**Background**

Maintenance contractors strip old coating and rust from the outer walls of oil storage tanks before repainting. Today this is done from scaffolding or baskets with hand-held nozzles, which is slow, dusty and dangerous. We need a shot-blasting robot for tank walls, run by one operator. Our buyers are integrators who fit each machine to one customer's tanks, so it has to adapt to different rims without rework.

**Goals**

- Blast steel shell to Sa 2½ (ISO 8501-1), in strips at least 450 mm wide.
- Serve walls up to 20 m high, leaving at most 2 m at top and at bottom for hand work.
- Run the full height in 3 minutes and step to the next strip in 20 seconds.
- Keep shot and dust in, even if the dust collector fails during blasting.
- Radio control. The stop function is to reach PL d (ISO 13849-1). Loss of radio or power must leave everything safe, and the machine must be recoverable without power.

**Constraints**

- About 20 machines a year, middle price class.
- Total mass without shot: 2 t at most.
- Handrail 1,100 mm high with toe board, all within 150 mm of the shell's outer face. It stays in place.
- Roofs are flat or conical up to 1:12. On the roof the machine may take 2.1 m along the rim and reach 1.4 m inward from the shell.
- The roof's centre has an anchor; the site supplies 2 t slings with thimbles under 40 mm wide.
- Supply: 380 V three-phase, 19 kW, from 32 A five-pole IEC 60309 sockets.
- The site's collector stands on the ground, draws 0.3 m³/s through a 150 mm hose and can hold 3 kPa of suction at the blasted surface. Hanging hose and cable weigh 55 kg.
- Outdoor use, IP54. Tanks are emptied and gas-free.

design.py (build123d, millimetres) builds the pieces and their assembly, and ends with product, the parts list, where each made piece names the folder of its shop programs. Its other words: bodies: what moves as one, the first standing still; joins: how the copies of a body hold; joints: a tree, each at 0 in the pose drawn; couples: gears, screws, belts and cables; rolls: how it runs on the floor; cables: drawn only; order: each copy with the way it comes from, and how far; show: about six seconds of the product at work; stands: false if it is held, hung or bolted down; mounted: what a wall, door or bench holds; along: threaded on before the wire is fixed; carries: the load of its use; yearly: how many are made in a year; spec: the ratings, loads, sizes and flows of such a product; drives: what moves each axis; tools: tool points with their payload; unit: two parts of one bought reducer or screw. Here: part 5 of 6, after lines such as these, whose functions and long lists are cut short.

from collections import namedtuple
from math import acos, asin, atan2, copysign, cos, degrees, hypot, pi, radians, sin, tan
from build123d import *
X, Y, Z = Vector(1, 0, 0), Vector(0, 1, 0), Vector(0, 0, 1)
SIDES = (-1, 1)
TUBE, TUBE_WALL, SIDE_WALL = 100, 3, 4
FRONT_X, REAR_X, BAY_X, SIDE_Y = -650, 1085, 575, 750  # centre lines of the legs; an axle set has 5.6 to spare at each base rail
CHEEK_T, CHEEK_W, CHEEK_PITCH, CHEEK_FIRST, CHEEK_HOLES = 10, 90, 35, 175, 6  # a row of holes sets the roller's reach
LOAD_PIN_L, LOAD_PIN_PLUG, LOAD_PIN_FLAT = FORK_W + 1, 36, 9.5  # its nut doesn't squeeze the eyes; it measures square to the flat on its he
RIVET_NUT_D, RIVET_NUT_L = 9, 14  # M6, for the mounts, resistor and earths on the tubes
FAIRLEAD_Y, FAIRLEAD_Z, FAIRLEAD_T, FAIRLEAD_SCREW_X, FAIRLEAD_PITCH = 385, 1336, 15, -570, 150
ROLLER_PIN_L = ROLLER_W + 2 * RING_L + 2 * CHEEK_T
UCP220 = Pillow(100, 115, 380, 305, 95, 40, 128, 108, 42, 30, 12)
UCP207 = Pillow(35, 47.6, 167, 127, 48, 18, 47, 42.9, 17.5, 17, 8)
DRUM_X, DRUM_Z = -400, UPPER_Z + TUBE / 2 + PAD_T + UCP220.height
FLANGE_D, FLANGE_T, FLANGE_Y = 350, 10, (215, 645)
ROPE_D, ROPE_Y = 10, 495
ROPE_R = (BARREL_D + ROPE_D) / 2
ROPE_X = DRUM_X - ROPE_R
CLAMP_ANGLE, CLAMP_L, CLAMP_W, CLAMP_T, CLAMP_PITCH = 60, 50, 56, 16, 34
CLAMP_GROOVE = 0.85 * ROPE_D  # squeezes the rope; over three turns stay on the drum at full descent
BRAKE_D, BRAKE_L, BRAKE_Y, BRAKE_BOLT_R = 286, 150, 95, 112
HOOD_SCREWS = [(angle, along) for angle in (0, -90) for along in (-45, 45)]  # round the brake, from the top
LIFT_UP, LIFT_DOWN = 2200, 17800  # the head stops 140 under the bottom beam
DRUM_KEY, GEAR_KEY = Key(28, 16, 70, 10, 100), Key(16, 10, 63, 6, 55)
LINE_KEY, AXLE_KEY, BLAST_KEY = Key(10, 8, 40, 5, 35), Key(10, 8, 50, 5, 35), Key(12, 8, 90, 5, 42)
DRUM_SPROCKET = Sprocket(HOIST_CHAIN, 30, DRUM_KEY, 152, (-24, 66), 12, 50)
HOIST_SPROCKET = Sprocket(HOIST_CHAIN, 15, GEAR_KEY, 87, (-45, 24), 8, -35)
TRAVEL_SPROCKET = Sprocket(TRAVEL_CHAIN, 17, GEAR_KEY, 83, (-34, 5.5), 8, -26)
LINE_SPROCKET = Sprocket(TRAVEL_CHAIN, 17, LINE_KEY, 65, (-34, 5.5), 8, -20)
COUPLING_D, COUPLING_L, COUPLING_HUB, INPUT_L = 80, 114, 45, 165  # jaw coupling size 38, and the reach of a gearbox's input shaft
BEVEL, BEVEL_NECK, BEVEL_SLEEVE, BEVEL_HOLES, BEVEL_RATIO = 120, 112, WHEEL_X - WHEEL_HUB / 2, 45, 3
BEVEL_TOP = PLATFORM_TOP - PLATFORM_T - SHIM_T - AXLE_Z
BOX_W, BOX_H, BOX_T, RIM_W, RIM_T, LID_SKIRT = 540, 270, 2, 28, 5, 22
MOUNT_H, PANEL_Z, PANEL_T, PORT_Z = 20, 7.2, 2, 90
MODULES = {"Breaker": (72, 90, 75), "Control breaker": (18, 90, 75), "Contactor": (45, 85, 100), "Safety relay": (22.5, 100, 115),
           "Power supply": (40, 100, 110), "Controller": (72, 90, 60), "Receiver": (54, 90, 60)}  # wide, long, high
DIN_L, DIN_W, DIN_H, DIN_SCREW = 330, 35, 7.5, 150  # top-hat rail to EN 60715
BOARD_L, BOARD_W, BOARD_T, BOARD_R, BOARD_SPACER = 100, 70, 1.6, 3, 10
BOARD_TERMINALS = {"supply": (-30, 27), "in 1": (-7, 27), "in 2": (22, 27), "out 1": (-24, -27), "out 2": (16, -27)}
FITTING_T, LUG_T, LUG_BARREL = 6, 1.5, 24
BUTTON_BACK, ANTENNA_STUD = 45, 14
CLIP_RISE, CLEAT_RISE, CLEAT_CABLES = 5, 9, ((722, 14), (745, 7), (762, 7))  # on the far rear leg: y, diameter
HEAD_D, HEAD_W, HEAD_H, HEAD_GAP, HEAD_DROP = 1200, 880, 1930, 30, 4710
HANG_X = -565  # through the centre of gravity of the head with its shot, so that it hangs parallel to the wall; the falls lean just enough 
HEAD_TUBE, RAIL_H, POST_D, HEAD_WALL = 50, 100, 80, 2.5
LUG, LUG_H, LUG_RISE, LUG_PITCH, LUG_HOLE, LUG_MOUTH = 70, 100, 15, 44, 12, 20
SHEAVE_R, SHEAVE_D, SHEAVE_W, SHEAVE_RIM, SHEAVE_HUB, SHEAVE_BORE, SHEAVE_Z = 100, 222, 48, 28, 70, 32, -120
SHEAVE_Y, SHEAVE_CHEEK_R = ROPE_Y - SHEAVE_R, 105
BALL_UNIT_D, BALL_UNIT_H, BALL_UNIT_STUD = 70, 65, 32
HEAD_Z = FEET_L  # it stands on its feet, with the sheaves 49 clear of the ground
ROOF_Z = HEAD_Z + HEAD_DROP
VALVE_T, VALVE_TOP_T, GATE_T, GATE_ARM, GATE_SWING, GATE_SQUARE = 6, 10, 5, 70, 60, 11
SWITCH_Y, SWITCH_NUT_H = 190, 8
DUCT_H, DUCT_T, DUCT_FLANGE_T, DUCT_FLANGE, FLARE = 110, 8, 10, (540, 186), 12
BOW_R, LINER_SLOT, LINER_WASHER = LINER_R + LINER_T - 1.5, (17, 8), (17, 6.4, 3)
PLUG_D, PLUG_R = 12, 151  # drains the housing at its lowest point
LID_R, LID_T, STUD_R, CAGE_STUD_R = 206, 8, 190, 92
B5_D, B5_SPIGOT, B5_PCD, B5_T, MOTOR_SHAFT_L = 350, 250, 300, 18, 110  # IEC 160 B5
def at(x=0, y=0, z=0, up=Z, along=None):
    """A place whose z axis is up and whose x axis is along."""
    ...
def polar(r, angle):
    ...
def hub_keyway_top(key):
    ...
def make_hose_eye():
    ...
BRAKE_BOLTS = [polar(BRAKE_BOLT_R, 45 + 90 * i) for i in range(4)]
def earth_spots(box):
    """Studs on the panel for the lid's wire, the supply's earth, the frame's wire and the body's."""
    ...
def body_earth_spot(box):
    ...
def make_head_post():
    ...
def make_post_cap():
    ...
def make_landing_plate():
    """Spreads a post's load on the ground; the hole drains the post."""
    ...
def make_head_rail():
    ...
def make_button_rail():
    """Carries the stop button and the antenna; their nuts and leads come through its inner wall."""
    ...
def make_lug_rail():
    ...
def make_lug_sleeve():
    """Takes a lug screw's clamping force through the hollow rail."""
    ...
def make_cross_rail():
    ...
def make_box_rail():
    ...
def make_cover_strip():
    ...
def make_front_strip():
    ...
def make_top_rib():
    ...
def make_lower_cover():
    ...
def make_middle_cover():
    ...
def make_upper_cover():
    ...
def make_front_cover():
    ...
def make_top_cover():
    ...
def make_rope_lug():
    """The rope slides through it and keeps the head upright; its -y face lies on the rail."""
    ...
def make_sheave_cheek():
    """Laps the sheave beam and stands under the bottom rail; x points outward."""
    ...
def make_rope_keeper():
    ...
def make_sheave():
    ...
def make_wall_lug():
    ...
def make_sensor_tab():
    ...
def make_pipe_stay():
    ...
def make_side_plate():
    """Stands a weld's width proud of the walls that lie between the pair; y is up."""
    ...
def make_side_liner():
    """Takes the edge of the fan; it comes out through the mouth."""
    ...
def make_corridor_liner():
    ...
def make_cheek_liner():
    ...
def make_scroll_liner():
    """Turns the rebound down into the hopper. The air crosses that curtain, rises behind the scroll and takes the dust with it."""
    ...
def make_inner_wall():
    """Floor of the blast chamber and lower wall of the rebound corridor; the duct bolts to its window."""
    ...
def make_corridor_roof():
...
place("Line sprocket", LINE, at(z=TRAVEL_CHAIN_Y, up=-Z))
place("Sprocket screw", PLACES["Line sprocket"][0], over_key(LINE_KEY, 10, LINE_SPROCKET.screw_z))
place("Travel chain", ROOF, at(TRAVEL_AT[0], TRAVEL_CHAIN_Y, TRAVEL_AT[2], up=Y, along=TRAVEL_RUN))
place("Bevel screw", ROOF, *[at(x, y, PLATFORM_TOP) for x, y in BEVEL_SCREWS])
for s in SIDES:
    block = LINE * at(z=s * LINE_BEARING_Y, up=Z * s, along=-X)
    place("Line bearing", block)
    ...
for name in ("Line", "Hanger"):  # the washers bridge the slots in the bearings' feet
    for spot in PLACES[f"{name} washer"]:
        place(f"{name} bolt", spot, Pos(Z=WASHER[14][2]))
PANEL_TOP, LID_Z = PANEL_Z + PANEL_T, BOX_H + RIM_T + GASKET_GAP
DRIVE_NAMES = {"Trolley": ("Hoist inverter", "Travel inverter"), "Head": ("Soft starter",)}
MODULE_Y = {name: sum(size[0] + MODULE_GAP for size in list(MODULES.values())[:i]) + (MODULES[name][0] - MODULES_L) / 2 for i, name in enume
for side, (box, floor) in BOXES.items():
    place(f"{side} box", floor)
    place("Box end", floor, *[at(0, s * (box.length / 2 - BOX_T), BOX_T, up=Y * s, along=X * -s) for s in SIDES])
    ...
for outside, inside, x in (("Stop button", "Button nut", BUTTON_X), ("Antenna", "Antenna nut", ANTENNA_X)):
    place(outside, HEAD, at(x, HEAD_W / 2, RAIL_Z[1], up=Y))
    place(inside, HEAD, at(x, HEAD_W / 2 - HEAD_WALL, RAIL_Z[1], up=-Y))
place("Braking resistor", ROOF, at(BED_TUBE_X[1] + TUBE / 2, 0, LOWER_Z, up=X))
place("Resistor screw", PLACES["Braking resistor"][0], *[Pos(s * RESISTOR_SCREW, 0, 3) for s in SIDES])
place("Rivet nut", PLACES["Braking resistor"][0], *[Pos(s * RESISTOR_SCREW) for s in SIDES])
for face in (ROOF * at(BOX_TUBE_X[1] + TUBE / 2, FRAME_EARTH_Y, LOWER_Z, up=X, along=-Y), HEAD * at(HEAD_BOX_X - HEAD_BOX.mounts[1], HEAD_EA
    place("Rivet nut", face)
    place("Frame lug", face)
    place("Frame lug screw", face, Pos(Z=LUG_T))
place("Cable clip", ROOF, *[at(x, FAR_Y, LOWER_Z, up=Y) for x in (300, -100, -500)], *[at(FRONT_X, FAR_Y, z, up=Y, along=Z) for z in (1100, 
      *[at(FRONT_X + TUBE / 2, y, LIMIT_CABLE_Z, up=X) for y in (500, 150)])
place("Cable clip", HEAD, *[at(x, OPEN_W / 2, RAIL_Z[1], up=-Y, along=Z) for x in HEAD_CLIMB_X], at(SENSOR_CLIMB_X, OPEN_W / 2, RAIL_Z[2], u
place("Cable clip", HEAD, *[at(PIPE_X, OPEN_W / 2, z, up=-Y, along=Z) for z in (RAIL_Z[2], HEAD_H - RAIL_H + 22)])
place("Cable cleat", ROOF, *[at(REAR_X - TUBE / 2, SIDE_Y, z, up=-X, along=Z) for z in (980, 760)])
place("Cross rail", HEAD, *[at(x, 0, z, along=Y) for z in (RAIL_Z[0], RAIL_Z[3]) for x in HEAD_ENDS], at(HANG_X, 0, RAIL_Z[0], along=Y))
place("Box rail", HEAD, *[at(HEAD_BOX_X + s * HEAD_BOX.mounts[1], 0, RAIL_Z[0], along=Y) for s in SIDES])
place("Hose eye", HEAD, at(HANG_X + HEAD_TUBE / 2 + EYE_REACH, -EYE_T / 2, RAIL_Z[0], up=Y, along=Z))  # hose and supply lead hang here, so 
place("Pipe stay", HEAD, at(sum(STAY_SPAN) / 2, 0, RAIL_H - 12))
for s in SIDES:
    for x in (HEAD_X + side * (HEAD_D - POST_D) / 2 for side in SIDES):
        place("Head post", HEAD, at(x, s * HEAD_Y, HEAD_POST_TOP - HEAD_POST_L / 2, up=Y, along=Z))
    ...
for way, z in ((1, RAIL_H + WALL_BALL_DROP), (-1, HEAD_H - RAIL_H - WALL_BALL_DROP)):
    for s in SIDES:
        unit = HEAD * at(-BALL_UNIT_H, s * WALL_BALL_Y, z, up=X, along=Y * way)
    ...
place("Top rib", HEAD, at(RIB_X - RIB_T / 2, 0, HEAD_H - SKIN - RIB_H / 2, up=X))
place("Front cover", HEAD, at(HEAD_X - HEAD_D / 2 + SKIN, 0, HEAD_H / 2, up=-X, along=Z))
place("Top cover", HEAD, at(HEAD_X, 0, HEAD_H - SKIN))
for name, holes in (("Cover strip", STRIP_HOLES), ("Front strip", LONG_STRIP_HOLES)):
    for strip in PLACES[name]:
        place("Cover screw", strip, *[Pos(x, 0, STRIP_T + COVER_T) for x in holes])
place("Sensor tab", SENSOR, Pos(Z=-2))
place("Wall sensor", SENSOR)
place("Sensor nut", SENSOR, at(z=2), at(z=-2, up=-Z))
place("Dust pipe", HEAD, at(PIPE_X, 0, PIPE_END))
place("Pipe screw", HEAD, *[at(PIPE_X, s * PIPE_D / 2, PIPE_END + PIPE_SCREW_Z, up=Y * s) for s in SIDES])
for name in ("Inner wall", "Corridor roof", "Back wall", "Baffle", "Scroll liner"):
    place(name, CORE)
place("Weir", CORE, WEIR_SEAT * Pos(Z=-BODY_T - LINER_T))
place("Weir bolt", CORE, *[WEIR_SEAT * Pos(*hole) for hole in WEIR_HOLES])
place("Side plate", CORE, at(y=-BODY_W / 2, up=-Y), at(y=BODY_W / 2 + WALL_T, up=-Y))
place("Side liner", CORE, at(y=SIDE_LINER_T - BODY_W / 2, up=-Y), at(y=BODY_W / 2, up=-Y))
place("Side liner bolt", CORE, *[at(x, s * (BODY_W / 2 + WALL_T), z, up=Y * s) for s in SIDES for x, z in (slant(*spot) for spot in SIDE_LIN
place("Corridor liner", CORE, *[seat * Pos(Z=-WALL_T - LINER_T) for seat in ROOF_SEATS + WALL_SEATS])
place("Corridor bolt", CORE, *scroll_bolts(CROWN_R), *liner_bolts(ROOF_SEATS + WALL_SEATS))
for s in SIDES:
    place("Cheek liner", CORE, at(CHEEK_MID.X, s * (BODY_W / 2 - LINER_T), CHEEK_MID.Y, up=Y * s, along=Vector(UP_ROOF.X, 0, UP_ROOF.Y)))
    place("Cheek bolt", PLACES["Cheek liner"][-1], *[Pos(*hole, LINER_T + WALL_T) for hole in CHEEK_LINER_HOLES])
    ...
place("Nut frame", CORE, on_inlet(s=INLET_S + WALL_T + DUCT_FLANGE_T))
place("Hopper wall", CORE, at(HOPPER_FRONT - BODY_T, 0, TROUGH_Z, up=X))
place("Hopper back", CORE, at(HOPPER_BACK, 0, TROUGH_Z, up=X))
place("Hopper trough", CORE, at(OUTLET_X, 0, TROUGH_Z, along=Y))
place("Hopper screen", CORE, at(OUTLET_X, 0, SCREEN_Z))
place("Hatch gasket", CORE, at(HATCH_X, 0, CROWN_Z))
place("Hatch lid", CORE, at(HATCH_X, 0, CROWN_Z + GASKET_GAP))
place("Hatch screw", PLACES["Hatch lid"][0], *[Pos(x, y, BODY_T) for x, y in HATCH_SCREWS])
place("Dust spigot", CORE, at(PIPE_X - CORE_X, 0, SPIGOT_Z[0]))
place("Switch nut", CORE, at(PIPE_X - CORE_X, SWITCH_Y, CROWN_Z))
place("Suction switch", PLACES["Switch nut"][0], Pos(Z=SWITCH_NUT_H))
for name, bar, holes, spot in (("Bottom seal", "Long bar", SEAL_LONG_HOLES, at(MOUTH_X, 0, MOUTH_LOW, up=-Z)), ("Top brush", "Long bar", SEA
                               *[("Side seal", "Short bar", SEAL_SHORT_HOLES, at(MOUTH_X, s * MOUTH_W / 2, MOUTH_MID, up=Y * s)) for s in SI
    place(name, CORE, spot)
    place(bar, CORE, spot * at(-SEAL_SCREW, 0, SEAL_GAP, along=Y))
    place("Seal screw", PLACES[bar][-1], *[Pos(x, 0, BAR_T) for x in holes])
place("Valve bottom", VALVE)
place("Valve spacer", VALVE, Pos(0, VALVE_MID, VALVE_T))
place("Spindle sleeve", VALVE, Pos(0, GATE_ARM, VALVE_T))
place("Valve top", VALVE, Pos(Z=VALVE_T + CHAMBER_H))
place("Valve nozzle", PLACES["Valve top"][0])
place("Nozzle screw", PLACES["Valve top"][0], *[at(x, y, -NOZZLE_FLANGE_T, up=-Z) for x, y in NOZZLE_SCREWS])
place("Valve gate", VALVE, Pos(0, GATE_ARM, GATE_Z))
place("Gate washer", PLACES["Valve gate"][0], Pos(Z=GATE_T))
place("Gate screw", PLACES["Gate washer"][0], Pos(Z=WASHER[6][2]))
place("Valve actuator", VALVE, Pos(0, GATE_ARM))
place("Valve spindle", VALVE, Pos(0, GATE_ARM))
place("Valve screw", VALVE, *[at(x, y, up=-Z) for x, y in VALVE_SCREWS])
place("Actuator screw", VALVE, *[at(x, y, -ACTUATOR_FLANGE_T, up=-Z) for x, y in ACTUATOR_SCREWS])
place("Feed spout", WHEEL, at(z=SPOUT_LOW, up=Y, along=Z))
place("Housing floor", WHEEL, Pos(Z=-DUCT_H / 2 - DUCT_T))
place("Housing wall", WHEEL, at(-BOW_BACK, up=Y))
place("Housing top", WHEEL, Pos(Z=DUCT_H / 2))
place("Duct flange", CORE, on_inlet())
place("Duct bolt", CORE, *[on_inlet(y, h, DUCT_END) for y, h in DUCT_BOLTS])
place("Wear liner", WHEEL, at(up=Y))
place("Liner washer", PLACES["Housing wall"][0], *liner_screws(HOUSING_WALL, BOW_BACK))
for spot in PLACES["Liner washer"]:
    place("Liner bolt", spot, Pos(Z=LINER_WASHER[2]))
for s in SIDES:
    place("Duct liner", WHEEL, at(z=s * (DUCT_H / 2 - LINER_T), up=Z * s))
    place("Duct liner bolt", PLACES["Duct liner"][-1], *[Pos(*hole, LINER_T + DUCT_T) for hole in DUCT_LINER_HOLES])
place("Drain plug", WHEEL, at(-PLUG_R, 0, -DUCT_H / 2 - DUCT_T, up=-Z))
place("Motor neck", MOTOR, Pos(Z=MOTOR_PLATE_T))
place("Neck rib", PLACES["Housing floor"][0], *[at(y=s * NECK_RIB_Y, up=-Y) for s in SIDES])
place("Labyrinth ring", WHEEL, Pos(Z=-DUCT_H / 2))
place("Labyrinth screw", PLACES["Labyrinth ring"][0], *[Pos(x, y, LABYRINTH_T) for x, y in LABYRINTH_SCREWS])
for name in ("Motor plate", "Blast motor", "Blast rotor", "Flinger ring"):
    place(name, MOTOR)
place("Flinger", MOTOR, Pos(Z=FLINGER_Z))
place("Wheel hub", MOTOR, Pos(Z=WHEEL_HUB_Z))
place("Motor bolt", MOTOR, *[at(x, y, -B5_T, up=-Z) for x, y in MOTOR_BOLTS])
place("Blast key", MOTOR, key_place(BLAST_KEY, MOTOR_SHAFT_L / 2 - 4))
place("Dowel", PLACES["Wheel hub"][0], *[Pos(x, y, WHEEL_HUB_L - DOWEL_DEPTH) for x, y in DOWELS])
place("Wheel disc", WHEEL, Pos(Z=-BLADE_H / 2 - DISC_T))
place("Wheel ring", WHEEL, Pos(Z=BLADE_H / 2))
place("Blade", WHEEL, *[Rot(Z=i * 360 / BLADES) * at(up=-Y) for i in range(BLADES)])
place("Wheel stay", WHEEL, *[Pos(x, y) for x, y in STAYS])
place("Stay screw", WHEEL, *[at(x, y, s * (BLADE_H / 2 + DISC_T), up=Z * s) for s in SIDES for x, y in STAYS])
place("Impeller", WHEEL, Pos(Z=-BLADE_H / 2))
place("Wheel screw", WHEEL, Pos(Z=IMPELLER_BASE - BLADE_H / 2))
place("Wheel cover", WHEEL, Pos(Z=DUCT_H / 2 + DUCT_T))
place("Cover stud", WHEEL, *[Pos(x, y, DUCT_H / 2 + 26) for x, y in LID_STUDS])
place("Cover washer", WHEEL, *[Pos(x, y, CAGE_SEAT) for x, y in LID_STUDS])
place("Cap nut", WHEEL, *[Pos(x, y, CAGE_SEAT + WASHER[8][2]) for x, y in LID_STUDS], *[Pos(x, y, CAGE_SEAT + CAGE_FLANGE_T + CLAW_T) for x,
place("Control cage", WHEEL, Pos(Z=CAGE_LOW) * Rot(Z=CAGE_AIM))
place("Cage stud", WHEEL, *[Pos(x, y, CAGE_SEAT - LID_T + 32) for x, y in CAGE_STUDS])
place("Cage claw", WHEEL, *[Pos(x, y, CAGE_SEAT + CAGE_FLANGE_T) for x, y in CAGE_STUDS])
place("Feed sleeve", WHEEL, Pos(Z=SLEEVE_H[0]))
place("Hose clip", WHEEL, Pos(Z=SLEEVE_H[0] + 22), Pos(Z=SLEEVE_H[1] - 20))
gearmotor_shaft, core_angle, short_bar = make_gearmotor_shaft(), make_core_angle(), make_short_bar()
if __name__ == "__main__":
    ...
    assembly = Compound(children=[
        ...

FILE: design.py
        *laid("Cable cleat", saddle(CLEAT_RISE, [(y - SIDE_Y, d) for y, d in CLEAT_CABLES])),  # Cable cleat
        *laid("Stop button", make_stop_button()),  # Stop button
        *laid("Button nut", nut(22, 28, 6)),  # Button nut
        *laid("Recovery switch", make_recovery_switch()),  # Recovery switch
        *laid("Recovery nut", nut(22, 28, 6)),  # Recovery nut
        *laid("Antenna", make_antenna()),  # Antenna
        *laid("Antenna nut", nut(16, 21, 5)),  # Antenna nut
        *laid("Large gland", gland(25, 16.2)),  # Large gland
        *laid("Large gland nut", nut(25, 30, 5)),  # Large gland nut
        *laid("Small gland", gland(16, 8.2)),  # Small gland
        *laid("Small gland nut", nut(16, 21, 5)),  # Small gland nut
        *laid("Head post", make_head_post()),  # Head post
        *laid("Post cap", make_post_cap()),  # Post cap
        *laid("Landing plate", make_landing_plate()),  # Landing plate
        *laid("Head rail", make_head_rail()),  # Head rail
        *laid("Button rail", make_button_rail()),  # Button rail
        *laid("Lug rail", make_lug_rail()),  # Lug rail
        *laid("Cross rail", make_cross_rail()),  # Cross rail
        *laid("Box rail", make_box_rail()),  # Box rail
        *laid("Hose eye", make_hose_eye()),  # Hose eye
        *laid("Pipe stay", make_pipe_stay()),  # Pipe stay
        *laid("Cover strip", make_cover_strip()),  # Cover strip
        *laid("Front strip", make_front_strip()),  # Front strip
        *laid("Top rib", make_top_rib()),  # Top rib
        *laid("Lower cover", make_lower_cover()),  # Lower cover
        *laid("Middle cover", make_middle_cover()),  # Middle cover
        *laid("Upper cover", make_upper_cover()),  # Upper cover
        *laid("Front cover", make_front_cover()),  # Front cover
        *laid("Top cover", make_top_cover()),  # Top cover
        *laid("Cover screw", button_screw(5, 8)),  # Cover screw
        *laid("Rope lug", make_rope_lug()),  # Rope lug
        *laid("Lug sleeve", make_lug_sleeve()),  # Lug sleeve
        *laid("Lug screw", cap_screw(10, 70)),  # Lug screw
        *laid("Sheave cheek", make_sheave_cheek()),  # Sheave cheek
        *laid("Sheave", make_sheave()),  # Sheave
        *laid("Sheave bush", make_sheave_bush()),  # Sheave bush
        *laid("Sheave pin", shoulder_screw(HEAD_TUBE + 2 * CHEEK_T)),  # Sheave pin
        *laid("Rope keeper", make_rope_keeper()),  # Rope keeper
        *laid("Keeper bolt", hex_bolt(8, 80)),  # Keeper bolt
        *laid("Keeper nut", lock_nut(8)),  # Keeper nut
        *laid("Wall lug", make_wall_lug()),  # Wall lug
        *laid("Ball unit", make_ball_unit()),  # Ball unit
        *laid("Wall ball", make_wall_ball()),  # Wall ball
        *laid("Ball unit nut", lock_nut(16)),  # Ball unit nut
        *laid("Sensor tab", make_sensor_tab()),  # Sensor tab
        *laid("Wall sensor", make_wall_sensor()),  # Wall sensor
        *laid("Sensor nut", nut(18, 24, 4)),  # Sensor nut
        *laid("Core ledge", core_angle),  # Core ledge
        *laid("Core foot", core_angle),  # Core foot
        *laid("Core bolt", hex_bolt(12, 30)),  # Core bolt
        *laid("Core nut", lock_nut(12)),  # Core nut
        *laid("Dust pipe", make_dust_pipe()),  # Dust pipe
        *laid("Pipe screw", button_screw(6, 8)),  # Pipe screw
        *laid("Side plate", make_side_plate()),  # Side plate
        *laid("Side liner", make_side_liner()),  # Side liner
        *laid("Side liner bolt", hex_bolt(6, 12)),  # Side liner bolt
        *laid("Scroll liner", make_scroll_liner()),  # Scroll liner
        *laid("Corridor liner", make_corridor_liner()),  # Corridor liner
        *laid("Corridor bolt", hex_bolt(6, 10)),  # Corridor bolt
        *laid("Cheek liner", make_cheek_liner()),  # Cheek liner
        *laid("Cheek bolt", hex_bolt(6, 10)),  # Cheek bolt
        *laid("Nut frame", make_nut_frame()),  # Nut frame
        *laid("Inner wall", make_inner_wall()),  # Inner wall

        *laid("Corridor roof", make_corridor_roof()),  # Corridor roof
        *laid("Back wall", make_back_wall()),  # Back wall
        *laid("Weir", make_weir()),  # Weir
        *laid("Weir bolt", hex_bolt(6, 10)),  # Weir bolt
        *laid("Hopper wall", make_hopper_wall()),  # Hopper wall
        *laid("Hopper back", make_hopper_back()),  # Hopper back
        *laid("Hopper trough", make_hopper_trough()),  # Hopper trough
        *laid("Hopper screen", make_hopper_screen()),  # Hopper screen
        *laid("Screen end", make_screen_end()),  # Screen end
        *laid("Screen runner", make_screen_runner()),  # Screen runner
        *laid("Screen cap", make_screen_cap()),  # Screen cap
        *laid("Screen screw", button_screw(5, 8)),  # Screen screw
        *laid("Baffle", make_baffle()),  # Baffle
        *laid("Hatch gasket", make_hatch_gasket()),  # Hatch gasket
        *laid("Hatch lid", make_hatch_lid()),  # Hatch lid
        *laid("Hatch screw", button_screw(5, 12)),  # Hatch screw
        *laid("Dust spigot", make_dust_spigot()),  # Dust spigot
        *laid("Suction switch", make_suction_switch()),  # Suction switch
        *laid("Switch nut", nut(10, 17, SWITCH_NUT_H)),  # Switch nut
        *laid("Bottom seal", make_bottom_seal()),  # Bottom seal
        *laid("Side seal", make_side_seal()),  # Side seal
        *laid("Top brush", make_top_brush()),  # Top brush
        *laid("Long bar", make_long_bar()),  # Long bar
        *laid("Short bar", short_bar),  # Short bar
        *laid("Seal screw", cap_screw(5, 16)),  # Seal screw
        *laid("Valve top", make_valve_top()),  # Valve top
        *laid("Valve spacer", make_valve_spacer()),  # Valve spacer
        *laid("Valve bottom", make_valve_bottom()),  # Valve bottom
        *laid("Valve gate", make_valve_gate()),  # Valve gate
        *laid("Gate washer", washer(6)),  # Gate washer
        *laid("Gate screw", button_screw(6, 12)),  # Gate screw
        *laid("Valve nozzle", make_valve_nozzle()),  # Valve nozzle
        *laid("Nozzle screw", button_screw(5, 12)),  # Nozzle screw
        *laid("Spindle sleeve", make_spindle_sleeve()),  # Spindle sleeve
        *laid("Valve actuator", make_valve_actuator()),  # Valve actuator
        *laid("Valve spindle", make_valve_spindle()),  # Valve spindle
        *laid("Valve screw", cap_screw(8, 80)),  # Valve screw
        *laid("Actuator screw", cap_screw(5, 12)),  # Actuator screw
        *laid("Feed spout", make_feed_spout()),  # Feed spout
        *laid("Feed sleeve", make_feed_sleeve()),  # Feed sleeve
        *laid("Hose clip", make_hose_clip()),  # Hose clip
        *laid("Housing floor", make_housing_floor()),  # Housing floor
        *laid("Housing wall", make_housing_wall()),  # Housing wall
        *laid("Housing top", make_housing_top()),  # Housing top
        *laid("Duct flange", make_duct_flange()),  # Duct flange
        *laid("Duct bolt", hex_bolt(8, 25)),  # Duct bolt
        *laid("Wear liner", make_wear_liner()),  # Wear liner
        *laid("Liner washer", disc(*LINER_WASHER)),  # Liner washer
        *laid("Liner bolt", hex_bolt(6, 12)),  # Liner bolt
        *laid("Duct liner", make_duct_liner()),  # Duct liner
        *laid("Duct liner bolt", hex_bolt(6, 12)),  # Duct liner bolt
        *laid("Drain plug", hex_bolt(PLUG_D, DUCT_T)),  # Drain plug
        *laid("Motor neck", make_motor_neck()),  # Motor neck
        *laid("Motor plate", make_motor_plate()),  # Motor plate
        *laid("Neck rib", make_neck_rib()),  # Neck rib
        *laid("Labyrinth ring", make_labyrinth_ring()),  # Labyrinth ring
        *laid("Labyrinth screw", sunk_screw(5, 16)),  # Labyrinth screw
        *laid("Blast motor", make_blast_motor()),  # Blast motor
        *laid("Blast rotor", make_blast_rotor()),  # Blast rotor
        *laid("Motor bolt", hex_bolt(16, 35)),  # Motor bolt
        *laid("Blast key", parallel_key(BLAST_KEY)),  # Blast key
        *laid("Flinger ring", make_flinger_ring()),  # Flinger ring
        *laid("Flinger", make_flinger()),  # Flinger
        *laid("Wheel hub", make_wheel_hub()),  # Wheel hub
        *laid("Dowel", make_dowel()),  # Dowel
        *laid("Wheel disc", make_wheel_disc()),  # Wheel disc
        *laid("Wheel ring", make_wheel_ring()),  # Wheel ring
        *laid("Blade", make_blade()),  # Blade
        *laid("Wheel stay", make_wheel_stay()),  # Wheel stay
        *laid("Stay screw", cap_screw(8, 20)),  # Stay screw
        *laid("Impeller", make_impeller()),  # Impeller
        *laid("Wheel screw", cap_screw(16, 45)),  # Wheel screw
        *laid("Wheel cover", make_wheel_cover()),  # Wheel cover
        *laid("Cover stud", stud(8, 26)),  # Cover stud
        *laid("Cover washer", washer(8)),  # Cover washer
        *laid("Cap nut", make_dome_nut()),  # Cap nut
        *laid("Control cage", make_control_cage()),  # Control cage
        *laid("Cage stud", stud(8, 32)),  # Cage stud
        *laid("Cage claw", make_cage_claw()),  # Cage claw
    ])


# ================================================================ pieces
GREY, BLACK, ORANGE, GREEN, DRUM_GREY = "#4d4e4c paint", "#1c1c1e paint", "#c4701c paint", "#12a070 paint", "#3a3b3d paint"
S235, S355, DC01, C45, WEAR = "mild steel S235", "structural steel S355", "steel DC01", "steel C45", "wear steel 450 HB"


def made(material, finish, *names):
    return {name: {"folder": name.lower().replace(" ", "_"), "material": material, "finish": finish} for name in names}


def bought(name, finish=None, grams=None, material=None, threads=None):
    given = {"bought": name, "finish": finish, "grams": grams, "material": material, "threads": threads}
    return {word: value for word, value in given.items() if value}


def thread(d, pitch, spot, length, male=False):
    """A thread that runs down from a place."""
    return {"male": male, "d": d, "pitch": pitch, "from": list(spot.position), "to": list((spot * Pos(Z=-length)).position)}


def bought_sprocket(name, wheel, pitch):
    return bought(name, "blackened steel", material=C45, threads=[thread(wheel.screw, pitch, sprocket_screw(wheel), wheel.hub_d / 2 - hub_keyway_top(wheel.key))])


def bought_key(key):
    return bought(f"parallel key DIN 6885 A {key.w} x {key.h} x {key.length}", "steel", material=C45)


def bought_shoulder_screw(length):
    return bought(f"shoulder screw ISO 7379 25 x {length}, M20", "blackened steel", material="alloy steel 42CrMo4", threads=[thread(20, 2.5, Pos(Z=-length), 27, True)])


HOIST_UNIT = ("geared motor 380 V 3 kW 1430 rpm, cycloidal 59:1, with 24 V spring-applied brake 50 N m and its hold-to-release hand lever, "
              "centrifugal descent brake, absolute multi-turn encoder and geared limit switch, IP55")
TRAVEL_UNIT = "geared motor 380 V 0.75 kW 1420 rpm, cycloidal 87:1, with 24 V spring-applied brake and encoder, IP55"
BEVEL_UNIT = "sealed bevel gearbox 3:1, 200 N m, input shaft 35, hollow output 35"  # the pair have their crown wheels on opposite sides
BLAST_UNIT = "induction motor IEC 160M B5, 380 V 15 kW 2930 rpm, IP55"
VALVE_UNIT = "trip actuator 24 V 96 W, rotary, 20 N m, opens 60 degrees in 1 s, declutches without power and springs shut in 0.1 s, two end switches, IP65"
BALL_UNIT = "sealed stainless ball transfer unit, ball 45, stud M16, 250 kg in any position"
BRAKE_UNIT = "shaft-mounted overspeed safety brake 3000 N m, bore 100"
ROLLER_BEARING = "sealed double-row ball bearing 4205-2RS, 25 x 52 x 18, 14.6 kN static"
TRACK_ROLLER = "sealed yoke track roller bearing NUTR 50110, 50 x 110 x 32, 70 kN static"
FASTENERS = {
    "ISO4017 M6x10": ["Weir bolt", "Corridor bolt", "Cheek bolt"], "ISO4017 M6x12": ["Liner bolt", "Side liner bolt", "Duct liner bolt"],
    "ISO4017 M8x25": ["Duct bolt"], "ISO4017 M8x80": ["Keeper bolt"],
    "ISO4017 M12x30": ["Brake bolt", "Core bolt"], "ISO4017 M14x45": ["Hanger bolt", "Line bolt"], "ISO4017 M16x35": ["Motor bolt", "Spindle bolt"], "ISO4017 M16x60": ["Foot bolt"],
    "ISO4017 M16x140": ["Guide bolt"], "ISO4017 M20x45": ["Torque bolt"], "ISO4017 M24x70": ["Pillow bolt"],
    "ISO4762 M3x6": ["Board screw"], "ISO4762 M4x35": ["Limit screw"], "ISO4762 M5x10": ["Drive screw", "Fitting screw"], "ISO4762 M5x12": ["Actuator screw"],
    "ISO4762 M5x16": ["Seal screw"], "ISO4762 M5x25": ["Fairlead screw"], "ISO4762 M6x12": ["Resistor screw", "Frame lug screw", "Pin keeper screw"], "ISO4762 M6x16": ["Guard screw"],
    "ISO4762 M8x20": ["Stay screw"], "ISO4762 M8x80": ["Valve screw"], "ISO4762 M8x25": ["Clamp screw"], "ISO4762 M10x70": ["Lug screw"], "ISO4762 M16x45": ["Wheel screw"],
    "ISO7380 M4x6": ["Rail screw"], "ISO7380 M5x8": ["Cover screw", "Screen screw"], "ISO7380 M5x10": ["Trolley lid screw", "Head lid screw"], "ISO7380 M5x12": ["Hatch screw", "Nozzle screw"],
    "ISO7380 M6x8": ["Pipe screw"], "ISO7380 M6x12": ["Hood screw", "Gate screw"], "ISO10642 M5x16": ["Labyrinth screw"], "ISO10642 M8x25": ["Bevel screw"],
    "ISO4026 M8x8": ["Axle screw", "Line insert screw"], "ISO4026 M8x10": ["Sprocket screw", "Coupling screw"], "ISO4026 M12x16": ["Insert screw"], "ISO4026 M12x20": ["Hub screw"],
    "CLINCH M4": ["Rail nut"], "CLINCH M5": ["Drive nut", "Fitting nut"], "STANDOFF M3x12": ["Board spacer"], "STUD M6x12": ["Earth stud"],
    "ROD M8x26": ["Cover stud"], "ROD M8x32": ["Cage stud"], "ISO2338 8x32": ["Dowel"], "DIN1587 M8": ["Cap nut"], "ISO4032 M6": ["Floor nut", "Panel nut", "Earth nut"],
    "ISO7040 M8": ["Keeper nut"], "ISO7040 M12": ["Core nut"], "ISO7040 M14": ["Hanger nut"],
    "ISO7040 M16": ["Guide nut", "Foot nut", "Ball unit nut"], "ISO7040 M20": ["Pin nut", "Torque nut", "Load pin nut", "Curb pin nut"],
    "ISO7089 M8": ["Cover washer"], "ISO7089 M14": ["Hanger washer", "Line washer"], "ISO7089 M16": ["Foot washer"],
    "ISO7089 M20": ["Pin washer", "Load pin washer", "Curb pin washer"], "ISO7089 M24": ["Pillow washer"]}
PIECES = {
    **made(S355, GREY, "Side rail", "End rail", "Base rail", "Bed tube", "Box tube", "Post", "Inner leg", "Knee brace", "Bottom beam", "Lower arm",
           "Upper arm", "Roller holder", "Guide cheek", "Curb arm", "Curb holder", "Curb boss", "Tether eye", "Torque lug", "Torque arm", "Sheave cheek", "Wall lug", "Side plate",
           "Inner wall", "Corridor roof", "Baffle", "Housing floor", "Housing wall", "Housing top", "Duct flange", "Bearing hanger", "Hose eye", "Nut frame"),
    **made(S235, GREY, "Arm cap", "Holder cap", "Hoist bed", "Bearing pad", "Holder sleeve", "Fairlead shelf", "Head post", "Post cap", "Head rail", "Lug rail",
           "Cross rail", "Box rail", "Pipe stay", "Cover strip", "Front strip", "Rope lug", "Sensor tab", "Core ledge", "Core foot", "Back wall", "Hopper wall",
           "Hopper trough", "Hatch lid", "Dust spigot", "Valve top", "Valve bottom", "Feed spout", "Motor neck", "Motor plate", "Button rail", "Top rib",
           "Hopper back", "Screen runner", "Screen cap", "Valve spacer", "Spindle sleeve", "Landing plate"),
    **made(WEAR, GREY, "Wheel cover"),
    **made(DC01, GREY, "Lower cover", "Middle cover", "Upper cover", "Front cover", "Top cover"),
    **made(S235, BLACK, "Platform", "Skirt front", "Skirt back", "Skirt end", "Guard foot", "Trolley rim", "Head rim", "Line pad"),
    **made(S235, ORANGE, "Hoist guard", "Hoist band", "Travel guard", "Travel band", "Guard back"),
    **made(DC01, BLACK, "Trolley box", "Trolley lid", "Head box", "Head lid", "Box end"),
    **made(S355, DRUM_GREY, "Inner flange", "Outer flange", "Drum hub", "Drum barrel"),
    **made(DC01, DRUM_GREY, "Chain hood"),
    **made(C45, "#b9bbbd paint", "Drum shaft"),
    **made("alloy steel 42CrMo4", "zinc steel", "Axle"),  # bright bar, quenched and tempered as sold, about 30 HRC
    **made(C45, "zinc steel", "Line shaft", "Curb spindle"),
    **made(C45, "blackened steel", "Wheel hub", "Flinger ring", "Wheel stay", "Sheave"),
    **made("alloy steel 42CrMo4", "blackened steel", "Impeller", "Control cage", "Valve nozzle"),
    **made(S235, "zinc steel", "Roller spacer", "Distance ring", "Rope clamp", "Long bar", "Short bar", "Fairlead bar", "Bearing shim", "Cage claw", "Lug sleeve", "Rope keeper",
           "Setting ring", "Spindle cap", "Pin keeper", "Flinger"),
    **made(WEAR, "steel", "Wear liner", "Side liner", "Scroll liner", "Corridor liner", "Cheek liner", "Duct liner", "Hopper screen", "Wheel disc", "Wheel ring", "Valve gate",
           "Weir", "Screen end", "Labyrinth ring"),
    **made("tool steel O1", "steel", "Blade"),  # hardened to 60 HRC
    **made("galvanised steel DX51D", "zinc steel", "Trolley panel", "Head panel", "Gearbox shim", "Foot shim"),
    **made("stainless steel 304", "stainless steel", "Dust pipe"),
    **made("acetal (POM)", "white plastic", "Roller"),
    **made("acetal (POM)", "black plastic", "Fairlead"),
    **made("rubber NR", "black rubber", "Bottom seal", "Side seal"),
    **made("foam", "black rubber", "Trolley gasket", "Head gasket", "Hatch gasket"),
    **made("FR4", "green plastic", "Interface board"),
    **made(S355, GREY, "Neck rib"),
    **made("structural steel S460", GREY, "Outer leg"),
    **{name: bought(size) for size, names in FASTENERS.items() for name in names},
    "Roller bearing inner": bought(ROLLER_BEARING, "steel", 50), "Roller bearing outer": bought(ROLLER_BEARING, "steel", 110),
    "Curb roller": bought(TRACK_ROLLER, "steel", 950), "Curb roller core": bought(TRACK_ROLLER, "steel", 750),
    "Roller pin": bought_shoulder_screw(ROLLER_PIN_L),
    "Curb pin": bought_shoulder_screw(TUBE),
    "Sheave pin": bought_shoulder_screw(HEAD_TUBE + 2 * CHEEK_T),
    "Drum key": bought_key(DRUM_KEY), "Gearmotor key": bought_key(GEAR_KEY), "Line key": bought_key(LINE_KEY),
    "Axle key": bought_key(AXLE_KEY), "Blast key": bought_key(BLAST_KEY), "Input key": bought_key(LINE_KEY),
    "Hoist gearmotor": bought(HOIST_UNIT, ORANGE, 93500), "Hoist gearmotor shaft": bought(HOIST_UNIT, "steel", 14000),
    "Travel gearmotor": bought(TRAVEL_UNIT, ORANGE, 70000), "Travel gearmotor shaft": bought(TRAVEL_UNIT, "steel", 14000),
    "Pillow block": bought("pillow block bearing UCP220", GREEN, 12000),
    "Pillow insert": bought("pillow block bearing UCP220", "steel", 5000, threads=[thread(12, 1.75, pillow_screw(UCP220), 14)]),
    **dict.fromkeys(("Axle bearing", "Line bearing"), bought("pillow block bearing UCP207", GREEN, 1150)),
    **dict.fromkeys(("Axle insert", "Line insert"), bought("pillow block bearing UCP207", "steel", 450, threads=[thread(8, 1.25, pillow_screw(UCP207), 6)])),
    "Coupling": bought("flexible jaw coupling size 38, 190 N m, keyed bores 35", "blackened steel", 2300,
                       threads=[thread(8, 1.25, spot, COUPLING_D / 2 - hub_keyway_top(LINE_KEY)) for spot in COUPLING_SCREWS]),
    "Load pin": bought(f"load pin 25 x {LOAD_PIN_L}, M20, 30 kN, 24 V, with a keeper flat and safety contacts for too little and too much pull, IP67", "stainless steel", 450,
                       threads=[thread(20, 2.5, Pos(Z=-LOAD_PIN_L), 27, True)]),
    "Ball unit": bought(BALL_UNIT, "stainless steel", 1000, threads=[thread(16, 2, Pos(), BALL_UNIT_STUD, True)]), "Wall ball": bought(BALL_UNIT, "stainless steel", 370),
    "Gate washer": bought("large washer ISO 7093 M6", "zinc steel", 3), "Liner washer": bought("heavy washer DIN 7349 M6", "zinc steel", 5),
    "Drain plug": bought(f"hexagon screw plug M{PLUG_D} x {DUCT_T}", "zinc steel", 20, threads=[thread(PLUG_D, 1.75, Pos(), DUCT_T, True)]),
    "Switch nut": bought("weld nut DIN 929 M10", "steel", material=S235, threads=[thread(10, 1.5, Pos(Z=SWITCH_NUT_H), SWITCH_NUT_H)]),
    "Overspeed brake": bought(BRAKE_UNIT, "dark grey paint", 22000, threads=[
        *[thread(12, 1.75, at(x, y, -BRAKE_L / 2, up=-Z), 24) for x, y in BRAKE_BOLTS],
        *[thread(6, 1, at(*polar(BRAKE_D / 2, angle), along, up=Vector(polar(1, angle)), along=Z), 14) for angle, along in HOOD_SCREWS]]),
    "Overspeed rotor": bought(BRAKE_UNIT, "steel", 11000),
    "Bevel gearbox": bought(BEVEL_UNIT, ORANGE, 8500, threads=[thread(8, 1.25, at(BEVEL_TOP, sy * BEVEL_HOLES, sz * BEVEL_HOLES, up=X), 18) for sy in SIDES for sz in SIDES]),
    "Bevel input": bought(BEVEL_UNIT, "steel", 1200), "Bevel output": bought(BEVEL_UNIT, "steel", 1900),
    "Drum sprocket": bought_sprocket("sprocket 16B-2, 30 teeth, keyed bore 100", DRUM_SPROCKET, 1.75),
    "Hoist sprocket": bought_sprocket("sprocket 16B-2, 15 teeth, keyed bore 55", HOIST_SPROCKET, 1.25),
    "Travel sprocket": bought_sprocket("sprocket 12B-1, 17 teeth, keyed bore 55", TRAVEL_SPROCKET, 1.25),
    "Line sprocket": bought_sprocket("sprocket 12B-1, 17 teeth, keyed bore 35", LINE_SPROCKET, 1.25),
    "Hoist chain": bought("roller chain 16B-2, 54 links, 106 kN", "blackened steel", 7400),
    "Travel chain": bought("roller chain 12B-1, 48 links, 29 kN", "blackened steel", 1100),
    "Travel wheel": bought("crowned cast polyurethane drive wheel 160 x 80 on iron, keyed bore 35, 1300 kg", "#2a2a2a plastic", 5600),
    "Rope coil": bought("galvanised wire rope 10 mm 6 x 19, 63 kN", "#6c6e70 paint", 7600),
    "Sheave bush": bought("sintered bronze bush 25 x 32 x 48", "bronze", material="sintered bronze"),
    "Blast motor": bought(BLAST_UNIT, "#3d566e paint", 92000),
    "Blast rotor": bought(BLAST_UNIT, "steel", 26000, threads=[thread(16, 2, Pos(Z=MOTOR_SHAFT_L), 36)]),
    "Valve actuator": bought(VALVE_UNIT, "#d8641c plastic", 3600),
    "Valve spindle": bought(VALVE_UNIT, "steel", 300, threads=[thread(6, 1, Pos(Z=SPINDLE_TOP), SPINDLE_THREAD)]),
    "Feed sleeve": bought("abrasion-resistant rubber hose, bore 60 x 245", "black rubber", material="rubber NR"),
    "Hose clip": bought("worm-drive hose clip 60-80", "stainless steel", 35),
    "Top brush": bought("nylon strip brush 560 x 120", "black plastic", 490, "PA6"),
    "Rubber mount": bought("rubber mount 30 x 20, studs M6", "black rubber", 35, threads=[thread(6, 1, Pos(), 10, True), thread(6, 1, Pos(Z=MOUNT_H + 18), 18, True)]),
    "DIN rail": bought("top-hat rail EN 60715 35 x 7.5 x 330", "zinc steel", 110),
    "Trolley breaker": bought("four-pole overcurrent and residual-current breaker 400 V C16 A 30 mA type B", "light grey plastic", 480),
    "Head breaker": bought("four-pole overcurrent and residual-current breaker 400 V D32 A 30 mA", "light grey plastic", 480),
    "Control breaker": bought("two-pole overcurrent and residual-current breaker 230 V C6 A 30 mA, one module wide", "light grey plastic", 130),
    "Contactor": bought("contactor 400 V 38 A, coil 24 V", "dark grey plastic", 560),
    "Safety relay": bought("two-channel safety relay 24 V", "yellow plastic", 190),
    "Power supply": bought("power supply 230 V to 24 V 10 A, fused and short-circuit-proof", "aluminium", 900),
    "Controller": bought("programmable controller 24 V with two encoder inputs", "dark grey plastic", 260),
    "Receiver": bought("safety radio transceiver 24 V, PL d, with a stop input and a stop relay", "light grey plastic", 220),
    "Antenna": bought("dome antenna 868 MHz, stud M16 x 1.5, IP67", "black plastic", 60, threads=[thread(16, 1.5, Pos(), ANTENNA_STUD, True)]),
    "Antenna nut": bought("lock nut M16 x 1.5", "stainless steel", 6, threads=[thread(16, 1.5, Pos(Z=5), 5)]),
    "Hoist inverter": bought("inverter 400 V 4 kW 9.5 A with brake chopper", "dark grey plastic", 3600),
    "Travel inverter": bought("inverter 400 V 0.75 kW 2.3 A", "dark grey plastic", 1400),
    "Soft starter": bought("soft starter 400 V 15 kW 32 A with overload relay, phase-sequence protection and current output", "dark grey plastic", 1500),
    **dict.fromkeys(("Earth lug", "Frame lug"), bought("ring cable lug M6 for 6 mm2", "copper", 3, "copper")),
    "Rivet nut": bought("knurled blind rivet nut M6 x 14", "zinc steel", 4, threads=[thread(6, 1, Pos(), RIVET_NUT_L)]),
    "Braking resistor": bought("braking resistor 100 ohm 1500 W, self-protecting, sealed element in a touch-safe cage", "dark grey paint", 4200),
    "Filter fan": bought("filter fan 24 V 8 W, 105 m3/h, IP54", "black plastic", 700),
    "Exit filter": bought("exit filter for a 124 cut-out, IP54", "black plastic", 200),
    "Cable clip": bought("bonded cable clip for 7 mm", "black plastic", 3, "PA6"),
    "Cable cleat": bought("bonded cleat for three cables", "black plastic", 14, "PA6"),
    "Supply inlet": bought("panel inlet IEC 60309 400 V 32 A five-pole, IP67", "red plastic", 230),
    "Stop button": bought("emergency stop button 22 mm, three break contacts 24 V, IP65", "red plastic", 70, threads=[thread(22, 1.5, Pos(), 16, True)]),
    "Recovery switch": bought("key switch 22 mm with spring return, two make contacts 24 V, IP65", "black plastic", 80, threads=[thread(22, 1.5, Pos(), 16, True)]),
    **dict.fromkeys(("Button nut", "Recovery nut"), bought("ring nut M22 x 1.5", "black plastic", 4, threads=[thread(22, 1.5, Pos(Z=6), 6)])),
    "Large gland": bought("cable gland M25 x 1.5, IP68", "black plastic", 22, threads=[thread(25, 1.5, Pos(), 9, True)]),
    "Large gland nut": bought("gland lock nut M25 x 1.5", "black plastic", 4, threads=[thread(25, 1.5, Pos(Z=5), 5)]),
    "Small gland": bought("cable gland M16 x 1.5, IP68", "black plastic", 9, threads=[thread(16, 1.5, Pos(), 9, True)]),
    "Small gland nut": bought("gland lock nut M16 x 1.5", "black plastic", 2, threads=[thread(16, 1.5, Pos(Z=5), 5)]),
    "Limit switch": bought("limit switch EN 50047 with a long roller lever, 24 V, two break contacts, IP67", "dark grey plastic", 150),
    "Wall sensor": bought("inductive sensor M18, 24 V, range 20 mm, IP67", "stainless steel", 70, threads=[thread(18, 1, Pos(Z=46), 70, True)]),
    "Sensor nut": bought("sensor nut M18 x 1", "stainless steel", 6, threads=[thread(18, 1, Pos(Z=4), 4)]),
    "Suction switch": bought("vacuum switch 24 V, 5 to 50 mbar, IP65", "light grey plastic", 140, threads=[thread(10, 1.5, Pos(), 10, True)]),
}
PIECES["Core foot"]["folder"] = PIECES["Core ledge"]["folder"] = "core_angle"
PIECES["Fairlead bar"]["folder"] = "short_bar"
PIECES["Housing top"]["threads"] = [thread(8, 1.25, Pos(x, y, DUCT_T), DUCT_T) for x, y in LID_STUDS]
PIECES["Wheel cover"]["threads"] = [thread(8, 1.25, Pos(x, y, LID_T), LID_T) for x, y in CAGE_STUDS]

# ================================================================ bodies, joins and joints
def every(*names):
    return [f"{name}-{i + 1}" for name in names for i in range(len(PLACES[name]))]


def some(name, *numbers):
    return [f"{name}-{n}" for n in numbers]


def spot_of(copy):
    name, _, number = copy.rpartition("-")
    return PLACES[name][int(number) - 1]


def axis_of(spot):
    return Plane(spot).z_dir


def part_of(share, shares, *names):
    """The copies of these pieces that belong to one of several like assemblies, counted from 0."""
    return [copy for name in names for copy in every(name)[share * len(PLACES[name]) // shares:(share + 1) * len(PLACES[name]) // shares]]


def joined(kind, copies, others, count=1):
    """Joins each copy to those of the others that lie nearest."""
    return [[copy, other, kind] for copy in copies for other in sorted(others, key=lambda o: (spot_of(o).position - spot_of(copy).position).length)[:count]]


def welds(name, other, count=1):
    return joined("weld", every(name), every(other), count)


HEAD_COPIES = [copy for copy in every(*PLACES) if spot_of(copy).position.Z < HEAD_Z + HEAD_H + LUG_H]
ROLLER_NAMES = [f"guide roller {i + 1}" for i in range(len(ROLLERS))]
BODIES = {
    "trolley": every("Side rail"),
    "near axle": part_of(0, 2, "Axle", "Axle key", "Travel wheel", "Axle insert", "Axle screw", "Bevel output"),
    "far axle": part_of(1, 2, "Axle", "Axle key", "Travel wheel", "Axle insert", "Axle screw", "Bevel output"),
    "line shaft": every("Line shaft", "Line key", "Line sprocket", "Line insert", "Line insert screw", "Coupling", "Coupling screw", "Input key", "Bevel input") + ["Sprocket screw-3"],
    "travel output": every("Travel gearmotor shaft", "Travel sprocket") + ["Gearmotor key-2", "Sprocket screw-2"],
    "hoist output": every("Hoist gearmotor shaft", "Hoist sprocket") + ["Gearmotor key-1", "Sprocket screw-1"],
    "drum": every("Drum shaft", "Drum key", "Inner flange", "Outer flange", "Drum hub", "Drum barrel", "Hub screw", "Rope coil", "Rope clamp", "Clamp screw",
                  "Pillow insert", "Insert screw", "Drum sprocket", "Overspeed rotor"),
    "blast wheel": every("Blast rotor", "Blast key", "Flinger ring", "Flinger", "Wheel hub", "Dowel", "Wheel disc", "Wheel ring", "Blade", "Wheel stay", "Stay screw", "Impeller", "Wheel screw"),
    "gate": every("Valve gate", "Valve spindle", "Gate washer", "Gate screw"),
    **{f"sheave {i + 1}": part_of(i, 2, "Sheave", "Sheave bush") for i in range(2)},
    **{name: part_of(i, len(ROLLERS), "Roller", "Roller bearing outer") for i, name in enumerate(ROLLER_NAMES)},
    **{f"curb roller {i + 1}": [roller] for i, roller in enumerate(every("Curb roller"))},
    **{f"wall ball {i + 1}": [ball] for i, ball in enumerate(every("Wall ball"))},
}
BODIES["head"] = [copy for copy in HEAD_COPIES if not any(copy in body for body in BODIES.values())]

CLIP_SEATS = ["Side rail-2"] * 3 + ["Outer leg-2"] * 4 + ["Bottom beam-1"] * 2 + ["Button rail-1"] * 4 + ["Head rail-5"] * 2 + ["Lug rail-2"] + ["Inner leg-4"] * 2
RAIL_DEVICES = ["Trolley breaker", "Head breaker", *list(MODULES)[1:]]
RIVET_SEATS = some("Box tube", 1, 1, 2, 2) + some("Box rail", 2, 1, 2, 1) + some("Bed tube", 2, 2) + ["Box tube-2", "Box rail-1"]
EARTH_SEATS = [f"{side} {sheet}-1" for side in BOXES for sheet in ("panel", "panel", "panel", "panel", "lid", "box")]
HEAD_RAILS = ([*some("Head rail", 1, 2, 3), "Lug rail-1"], [*some("Head rail", 4, 5), "Button rail-1", "Lug rail-2"])
# All welds are MAG fillet or butt welds; the boxes and guards are TIG welded.
JOINS = [
    *[["Side rail-%d" % rail, "End rail-%d" % end, "weld"] for rails, ends in (((1, 2), (1, 2)), ((3, 4), (3, 4))) for rail in rails for end in ends],
    *joined("weld", every("Base rail"), some("End rail", 5, 6), 2),
    *welds("Bed tube", "Side rail", 2), *welds("Box tube", "Side rail", 2), *welds("Post", "Side rail", 2),
    *welds("Outer leg", "Side rail"), *welds("Inner leg", "Side rail"), *welds("Inner leg", "Base rail"),
    *joined("weld", every("Knee brace"), every("Outer leg") + some("Inner leg", 1, 2)),
    *joined("weld", some("Knee brace", 1, 2, 3, 4), every("Side rail")), *joined("weld", some("Knee brace", 5, 6), ["Box tube-1"]),
    *welds("Lower arm", "Bottom beam"), *welds("Lower arm", "Outer leg"), *welds("Outer leg", "Bottom beam"), *welds("Upper arm", "Outer leg"),
    *joined("weld", every("Arm cap", "Roller holder"), every("Lower arm", "Upper arm")),
    *joined("weld", every("Holder cap", "Holder sleeve"), every("Roller holder")), *joined("weld", every("Curb holder"), ["End rail-5"]), *welds("Curb boss", "Curb arm"),
    *welds("Platform", "Base rail", 2), ["Platform-1", "End rail-6", "weld"], *welds("Hoist bed", "Bed tube", 2), *welds("Torque lug", "Bed tube"),
    *welds("Bearing pad", "Side rail"), *welds("Bearing hanger", "End rail"), *welds("Tether eye", "End rail"), *welds("Fairlead shelf", "End rail"),
    *joined("weld", every("Guard back", "Skirt front", "Skirt back", "Line pad"), every("Platform")), *joined("weld", every("Skirt end"), every("Skirt front", "Skirt back"), 2),
    *welds("Hoist band", "Hoist guard"), *welds("Travel band", "Travel guard"),
    *joined("weld", every("Guard foot"), every("Hoist guard", "Travel guard")),
    *joined("weld", every("Inner flange", "Outer flange"), every("Drum hub")),
    *[[f"Drum barrel-{n}", f"{flange}-{n}", "weld"] for n in (1, 2) for flange in ("Inner flange", "Outer flange")],
    *joined("linked", every("Rope coil"), every("Drum barrel")),
    *joined("press", every("Roller bearing outer"), every("Roller")), *joined("press", every("Sheave bush"), every("Sheave")),
    *joined("weld", every("Box end", "Trolley rim", "Head rim"), every("Trolley box", "Head box")),
    *joined("weld", every("Box end"), every("Trolley rim", "Head rim")),
    *joined("snap", every(*RAIL_DEVICES), every("DIN rail")),
    *joined("press", every("Fitting nut"), every("Trolley box", "Head box")), *joined("press", every("Drive nut", "Rail nut", "Board spacer"), every("Trolley panel", "Head panel")),
    *[[pin, seat, "press"] for pin, seat in zip(every("Earth stud"), EARTH_SEATS)], *[[insert, seat, "crimp"] for insert, seat in zip(every("Rivet nut"), RIVET_SEATS)],
    *[[clip, seat, "glue"] for clip, seat in zip(every("Cable clip", "Cable cleat"), CLIP_SEATS)],
    *[[rail, post, "weld"] for side in range(2) for rail in HEAD_RAILS[side] for post in part_of(side, 2, "Head post")],
    *joined("weld", some("Cross rail", 1, 2, 3, 4), every("Head post"), 2), *joined("weld", ["Cross rail-5", *every("Box rail")], some("Head rail", 1, 4), 2),
    *welds("Post cap", "Head post"), *welds("Landing plate", "Head post"), *joined("weld", every("Cover strip", "Core ledge"), every("Head rail", "Button rail", "Lug rail")), *welds("Front strip", "Head post"),
    *welds("Top rib", "Cover strip", 2),
    *joined("weld", every("Sheave cheek"), ["Cross rail-5"]), *welds("Sheave cheek", "Head rail"), *joined("weld", every("Wall lug", "Sensor tab"), some("Cross rail", 2, 4)),
    ["Pipe stay-1", "Cross rail-1", "weld"], ["Pipe stay-1", "Box rail-1", "weld"], ["Hose eye-1", "Cross rail-5", "weld"], *welds("Nut frame", "Inner wall"),
    *joined("weld", every("Inner wall", "Corridor roof", "Back wall", "Baffle", "Hopper wall", "Hopper back", "Hopper trough"), every("Side plate"), 2),
    *joined("weld", every("Hopper wall", "Hopper back", "Valve top", "Screen runner"), every("Hopper trough")), *welds("Screen end", "Hopper screen"),
    *joined("rests", every("Hopper screen"), every("Screen runner"), 2),
    *joined("weld", every("Back wall", "Baffle", "Switch nut"), every("Corridor roof")),
    *welds("Hopper wall", "Inner wall"), *joined("weld", every("Dust spigot", "Hopper back"), every("Back wall")), *welds("Core foot", "Side plate"),
    *joined("weld", every("Feed spout", "Valve spacer", "Spindle sleeve"), every("Valve bottom")),
    *joined("weld", every("Housing floor", "Housing top", "Duct flange"), every("Housing wall")),
    *joined("weld", every("Housing floor", "Housing top"), every("Duct flange")), *joined("weld", every("Housing floor", "Motor plate"), every("Motor neck")),
    *joined("weld", every("Neck rib"), every("Housing floor", "Motor neck", "Motor plate", "Duct flange"), 4),
    *joined("press", every("Dowel"), every("Wheel hub")),
    *joined("press", every("Control cage", "Feed spout"), every("Feed sleeve")),  # the hose is only pushed on, and its clips hold it
    *joined("clamp", every("Hose clip"), every("Feed sleeve")),
]


def hinge(name, on, moves, spot, way=1, **more):
    return {"name": name, "type": "hinge", "on": on, "moves": moves, "at": list(spot.position), "axis": list(axis_of(spot) * way), **more}


ROPE_PER_DEGREE = radians(ROPE_R)
WINCH_RANGE = [round(-LIFT_UP / ROPE_PER_DEGREE), round(LIFT_DOWN / ROPE_PER_DEGREE)]
ROPE_AT = Vector(ROPE_X, ROPE_Y, ROOF_Z + FAIRLEAD_Z)
JOINTS = [
    hinge("travel", "trolley", "near axle", PLACES["Axle"][0]),
    hinge("far axle", "trolley", "far axle", PLACES["Axle"][1], -1),
    hinge("line shaft", "trolley", "line shaft", LINE),
    hinge("travel output", "trolley", "travel output", TRAVEL_MOTOR, -1),
    hinge("winch", "trolley", "drum", DRUM, -1, range=WINCH_RANGE),
    hinge("hoist output", "trolley", "hoist output", HOIST_MOTOR),
    {"name": "hoist", "type": "cord", "on": "trolley", "moves": "head", "at": list(ROPE_AT), "axis": [0, 0, -1], "range": [-LIFT_UP - 1, LIFT_DOWN + 1]},
    hinge("blast wheel", "head", "blast wheel", WHEEL),
    hinge("shot valve", "head", "gate", PLACES["Valve spindle"][0], range=[0, GATE_SWING]),
    *[hinge(f"sheave {i + 1}", "head", f"sheave {i + 1}", spot) for i, spot in enumerate(PLACES["Sheave"])],
    *[hinge(name, "trolley", name, centre) for name, centre in zip(ROLLER_NAMES, ROLLERS)],
    *[hinge(f"curb roller {i + 1}", "trolley", f"curb roller {i + 1}", spot) for i, spot in enumerate(PLACES["Curb roller"])],
    *[{**hinge(f"wall ball {i + 1}", "head", f"wall ball {i + 1}", spot), "type": "ball", "slack": True} for i, spot in enumerate(PLACES["Wall ball"])],
]


# ================================================================ rope and cables
def cable(body, d, corners, finish="black rubber"):
    """A cable along a chain of straights, with bends of a little over three diameters."""
    ways = [(b - a).normalized() for a, b in zip(corners, corners[1:])]
    points = [(corners[0], ways[0])]
    for corner, before, after in zip(corners[1:], ways, ways[1:]):
        setback = 3.2 * d * tan(radians(before.get_angle(after)) / 2)
        points += [(corner - before * setback, before), (corner + after * setback, after)]
    points.append((corners[-1], ways[-1]))
    return {"d": d, "finish": finish, "through": [[body, list(point), list(way)] for point, way in points]}


def within(frame, *points):
    return [(frame * Pos(*point)).position for point in points]


def rope():
    """Down from one drum, through the fairlead and the lug, round both sheaves and up again."""
    half = [("trolley", Vector(ROPE_X, ROPE_Y, z), -Z) for z in (ROOF_Z + DRUM_Z, ROPE_AT.Z)]
    half += [("head", Vector(HANG_X, ROPE_Y, HEAD_Z + HEAD_H + z), -Z) for z in (LUG_RISE, -LUG_H)]
    half += [("head", Vector(HANG_X, SHEAVE_Y, HEAD_Z + SHEAVE_Z) + Y.rotate(Axis.X, -a) * SHEAVE_R, (-Z).rotate(Axis.X, -a)) for a in (0, 45, 90)]
    back = [(body, Vector(p.X, -p.Y, p.Z), Vector(0, way.Y, -way.Z)) for body, p, way in reversed(half)]
    return {"d": ROPE_D, "finish": "zinc steel", "through": [[body, list(point), list(way)] for body, point, way in half + back]}


def rope_end(s):
    """From a drum's first turn through the flange to the clamp."""
    course = [(-24, FLANGE_Y[0] + 8, -0.1), (0, FLANGE_Y[0], -0.25), (32, FLANGE_Y[0] - 10, 0), (CLAMP_ANGLE - 12, FLANGE_Y[0] - 10, 0)]
    spots = [DRUM * Rot(Z=angle) * at(ROPE_R + 2, 0, s * y, up=Vector(0, 1, s * slope), along=X) for angle, y, slope in course]
    spots += [DRUM * Rot(Z=CLAMP_ANGLE) * at(ROPE_R, y, s * (FLANGE_Y[0] - (FLANGE_T + CLAMP_GROOVE) / 2), up=Y) for y in (0, CLAMP_L / 2 + 10)]
    return {"d": ROPE_D, "finish": "zinc steel", "through": [["drum", list(spot.position), list(axis_of(spot))] for spot in spots[:3] + spots[4:]]}


def terminal(side, name, end=1, along=0):
    """The way out of a terminal, in its box's own coordinates; end picks the row."""
    box = BOXES[side][0]
    if name in MODULES:
        return [(box.rail[0] + end * 34, box.rail[1] + MODULE_Y[name] + along, PANEL_TOP + DIN_H + MODULES[name][2] - 15)]
    if name in BOARD_TERMINALS:
        x, y = BOARD_TERMINALS[name]
        return [(box.board[0] + x, box.board[1] + y + copysign(out, y), PANEL_TOP + BOARD_SPACER + BOARD_T + 3.5) for out in (4.5, 30)]
    if name == "earth":
        x, y = earth_spots(box)[1 + along]
        return [(x + LUG_BARREL + out, y, PANEL_TOP + 3.5) for out in (0, 25)]
    drive, x, y = box.drives[DRIVE_NAMES[side].index(name)]
    return [(x + end * (drive.l / 2 - 34), y + along, PANEL_TOP + drive.h - 25)]


def jumper(side, d, start, end, height, finish="blue plastic"):
    return cable(side.lower(), d, within(BOXES[side][1], *start, (*start[-1][:2], height), (*end[-1][:2], height), *reversed(end)), finish)


def lead(side, d, start, height, spot, outside=(), depth=0, finish="black rubber"):
    """From a terminal over the devices to a port, and on through it; without a way outside it ends depth short of the wall."""
    box, floor = BOXES[side]
    wall, along = spot
    x = wall * (BOX_W / 2 - 3.2 * d - 10 - depth) if wall else box.floor_x
    way = [*start, (*start[-1][:2], height), (x, along, height)]
    if wall:
        way.append((x, along, PORT_Z))
    if not outside:
        way.append((wall * (BOX_W / 2 - depth), along, PORT_Z) if wall else (x, along, depth))
    return cable(side.lower(), d, within(floor, *way) + list(outside), finish)


def lid_earth(side):
    box, floor = BOXES[side]
    x, y = earth_spots(box)[0]
    loop = [(LUG_BARREL, PANEL_TOP + 3.5), (50, PANEL_TOP + 3.5), (50, 175), (120, 175), (120, LID_Z - 3.5), (LUG_BARREL, LID_Z - 3.5)]
    return cable(side.lower(), 4, within(floor, *[(x + out, y, z) for out, z in loop]), "green plastic")


def body_earth(side):
    x, y = body_earth_spot(BOXES[side][0])
    return jumper(side, 5, terminal(side, "earth", 1, 2), [(x, y + LUG_BARREL + out, BOX_T + 3.5) for out in (0, 25)], 70, "green plastic")


def frame_earth(side, height, *outside):
    """Bridges the rubber mounts."""
    lug = PLACES["Frame lug"][list(BOXES).index(side)]
    return lead(side, 5, terminal(side, "earth", 1, 1), height, BOXES[side][0].small[-1],
                [*outside, *within(lug, (LUG_BARREL + 40, 0, 3.5), (LUG_BARREL, 0, 3.5))], finish="green plastic")
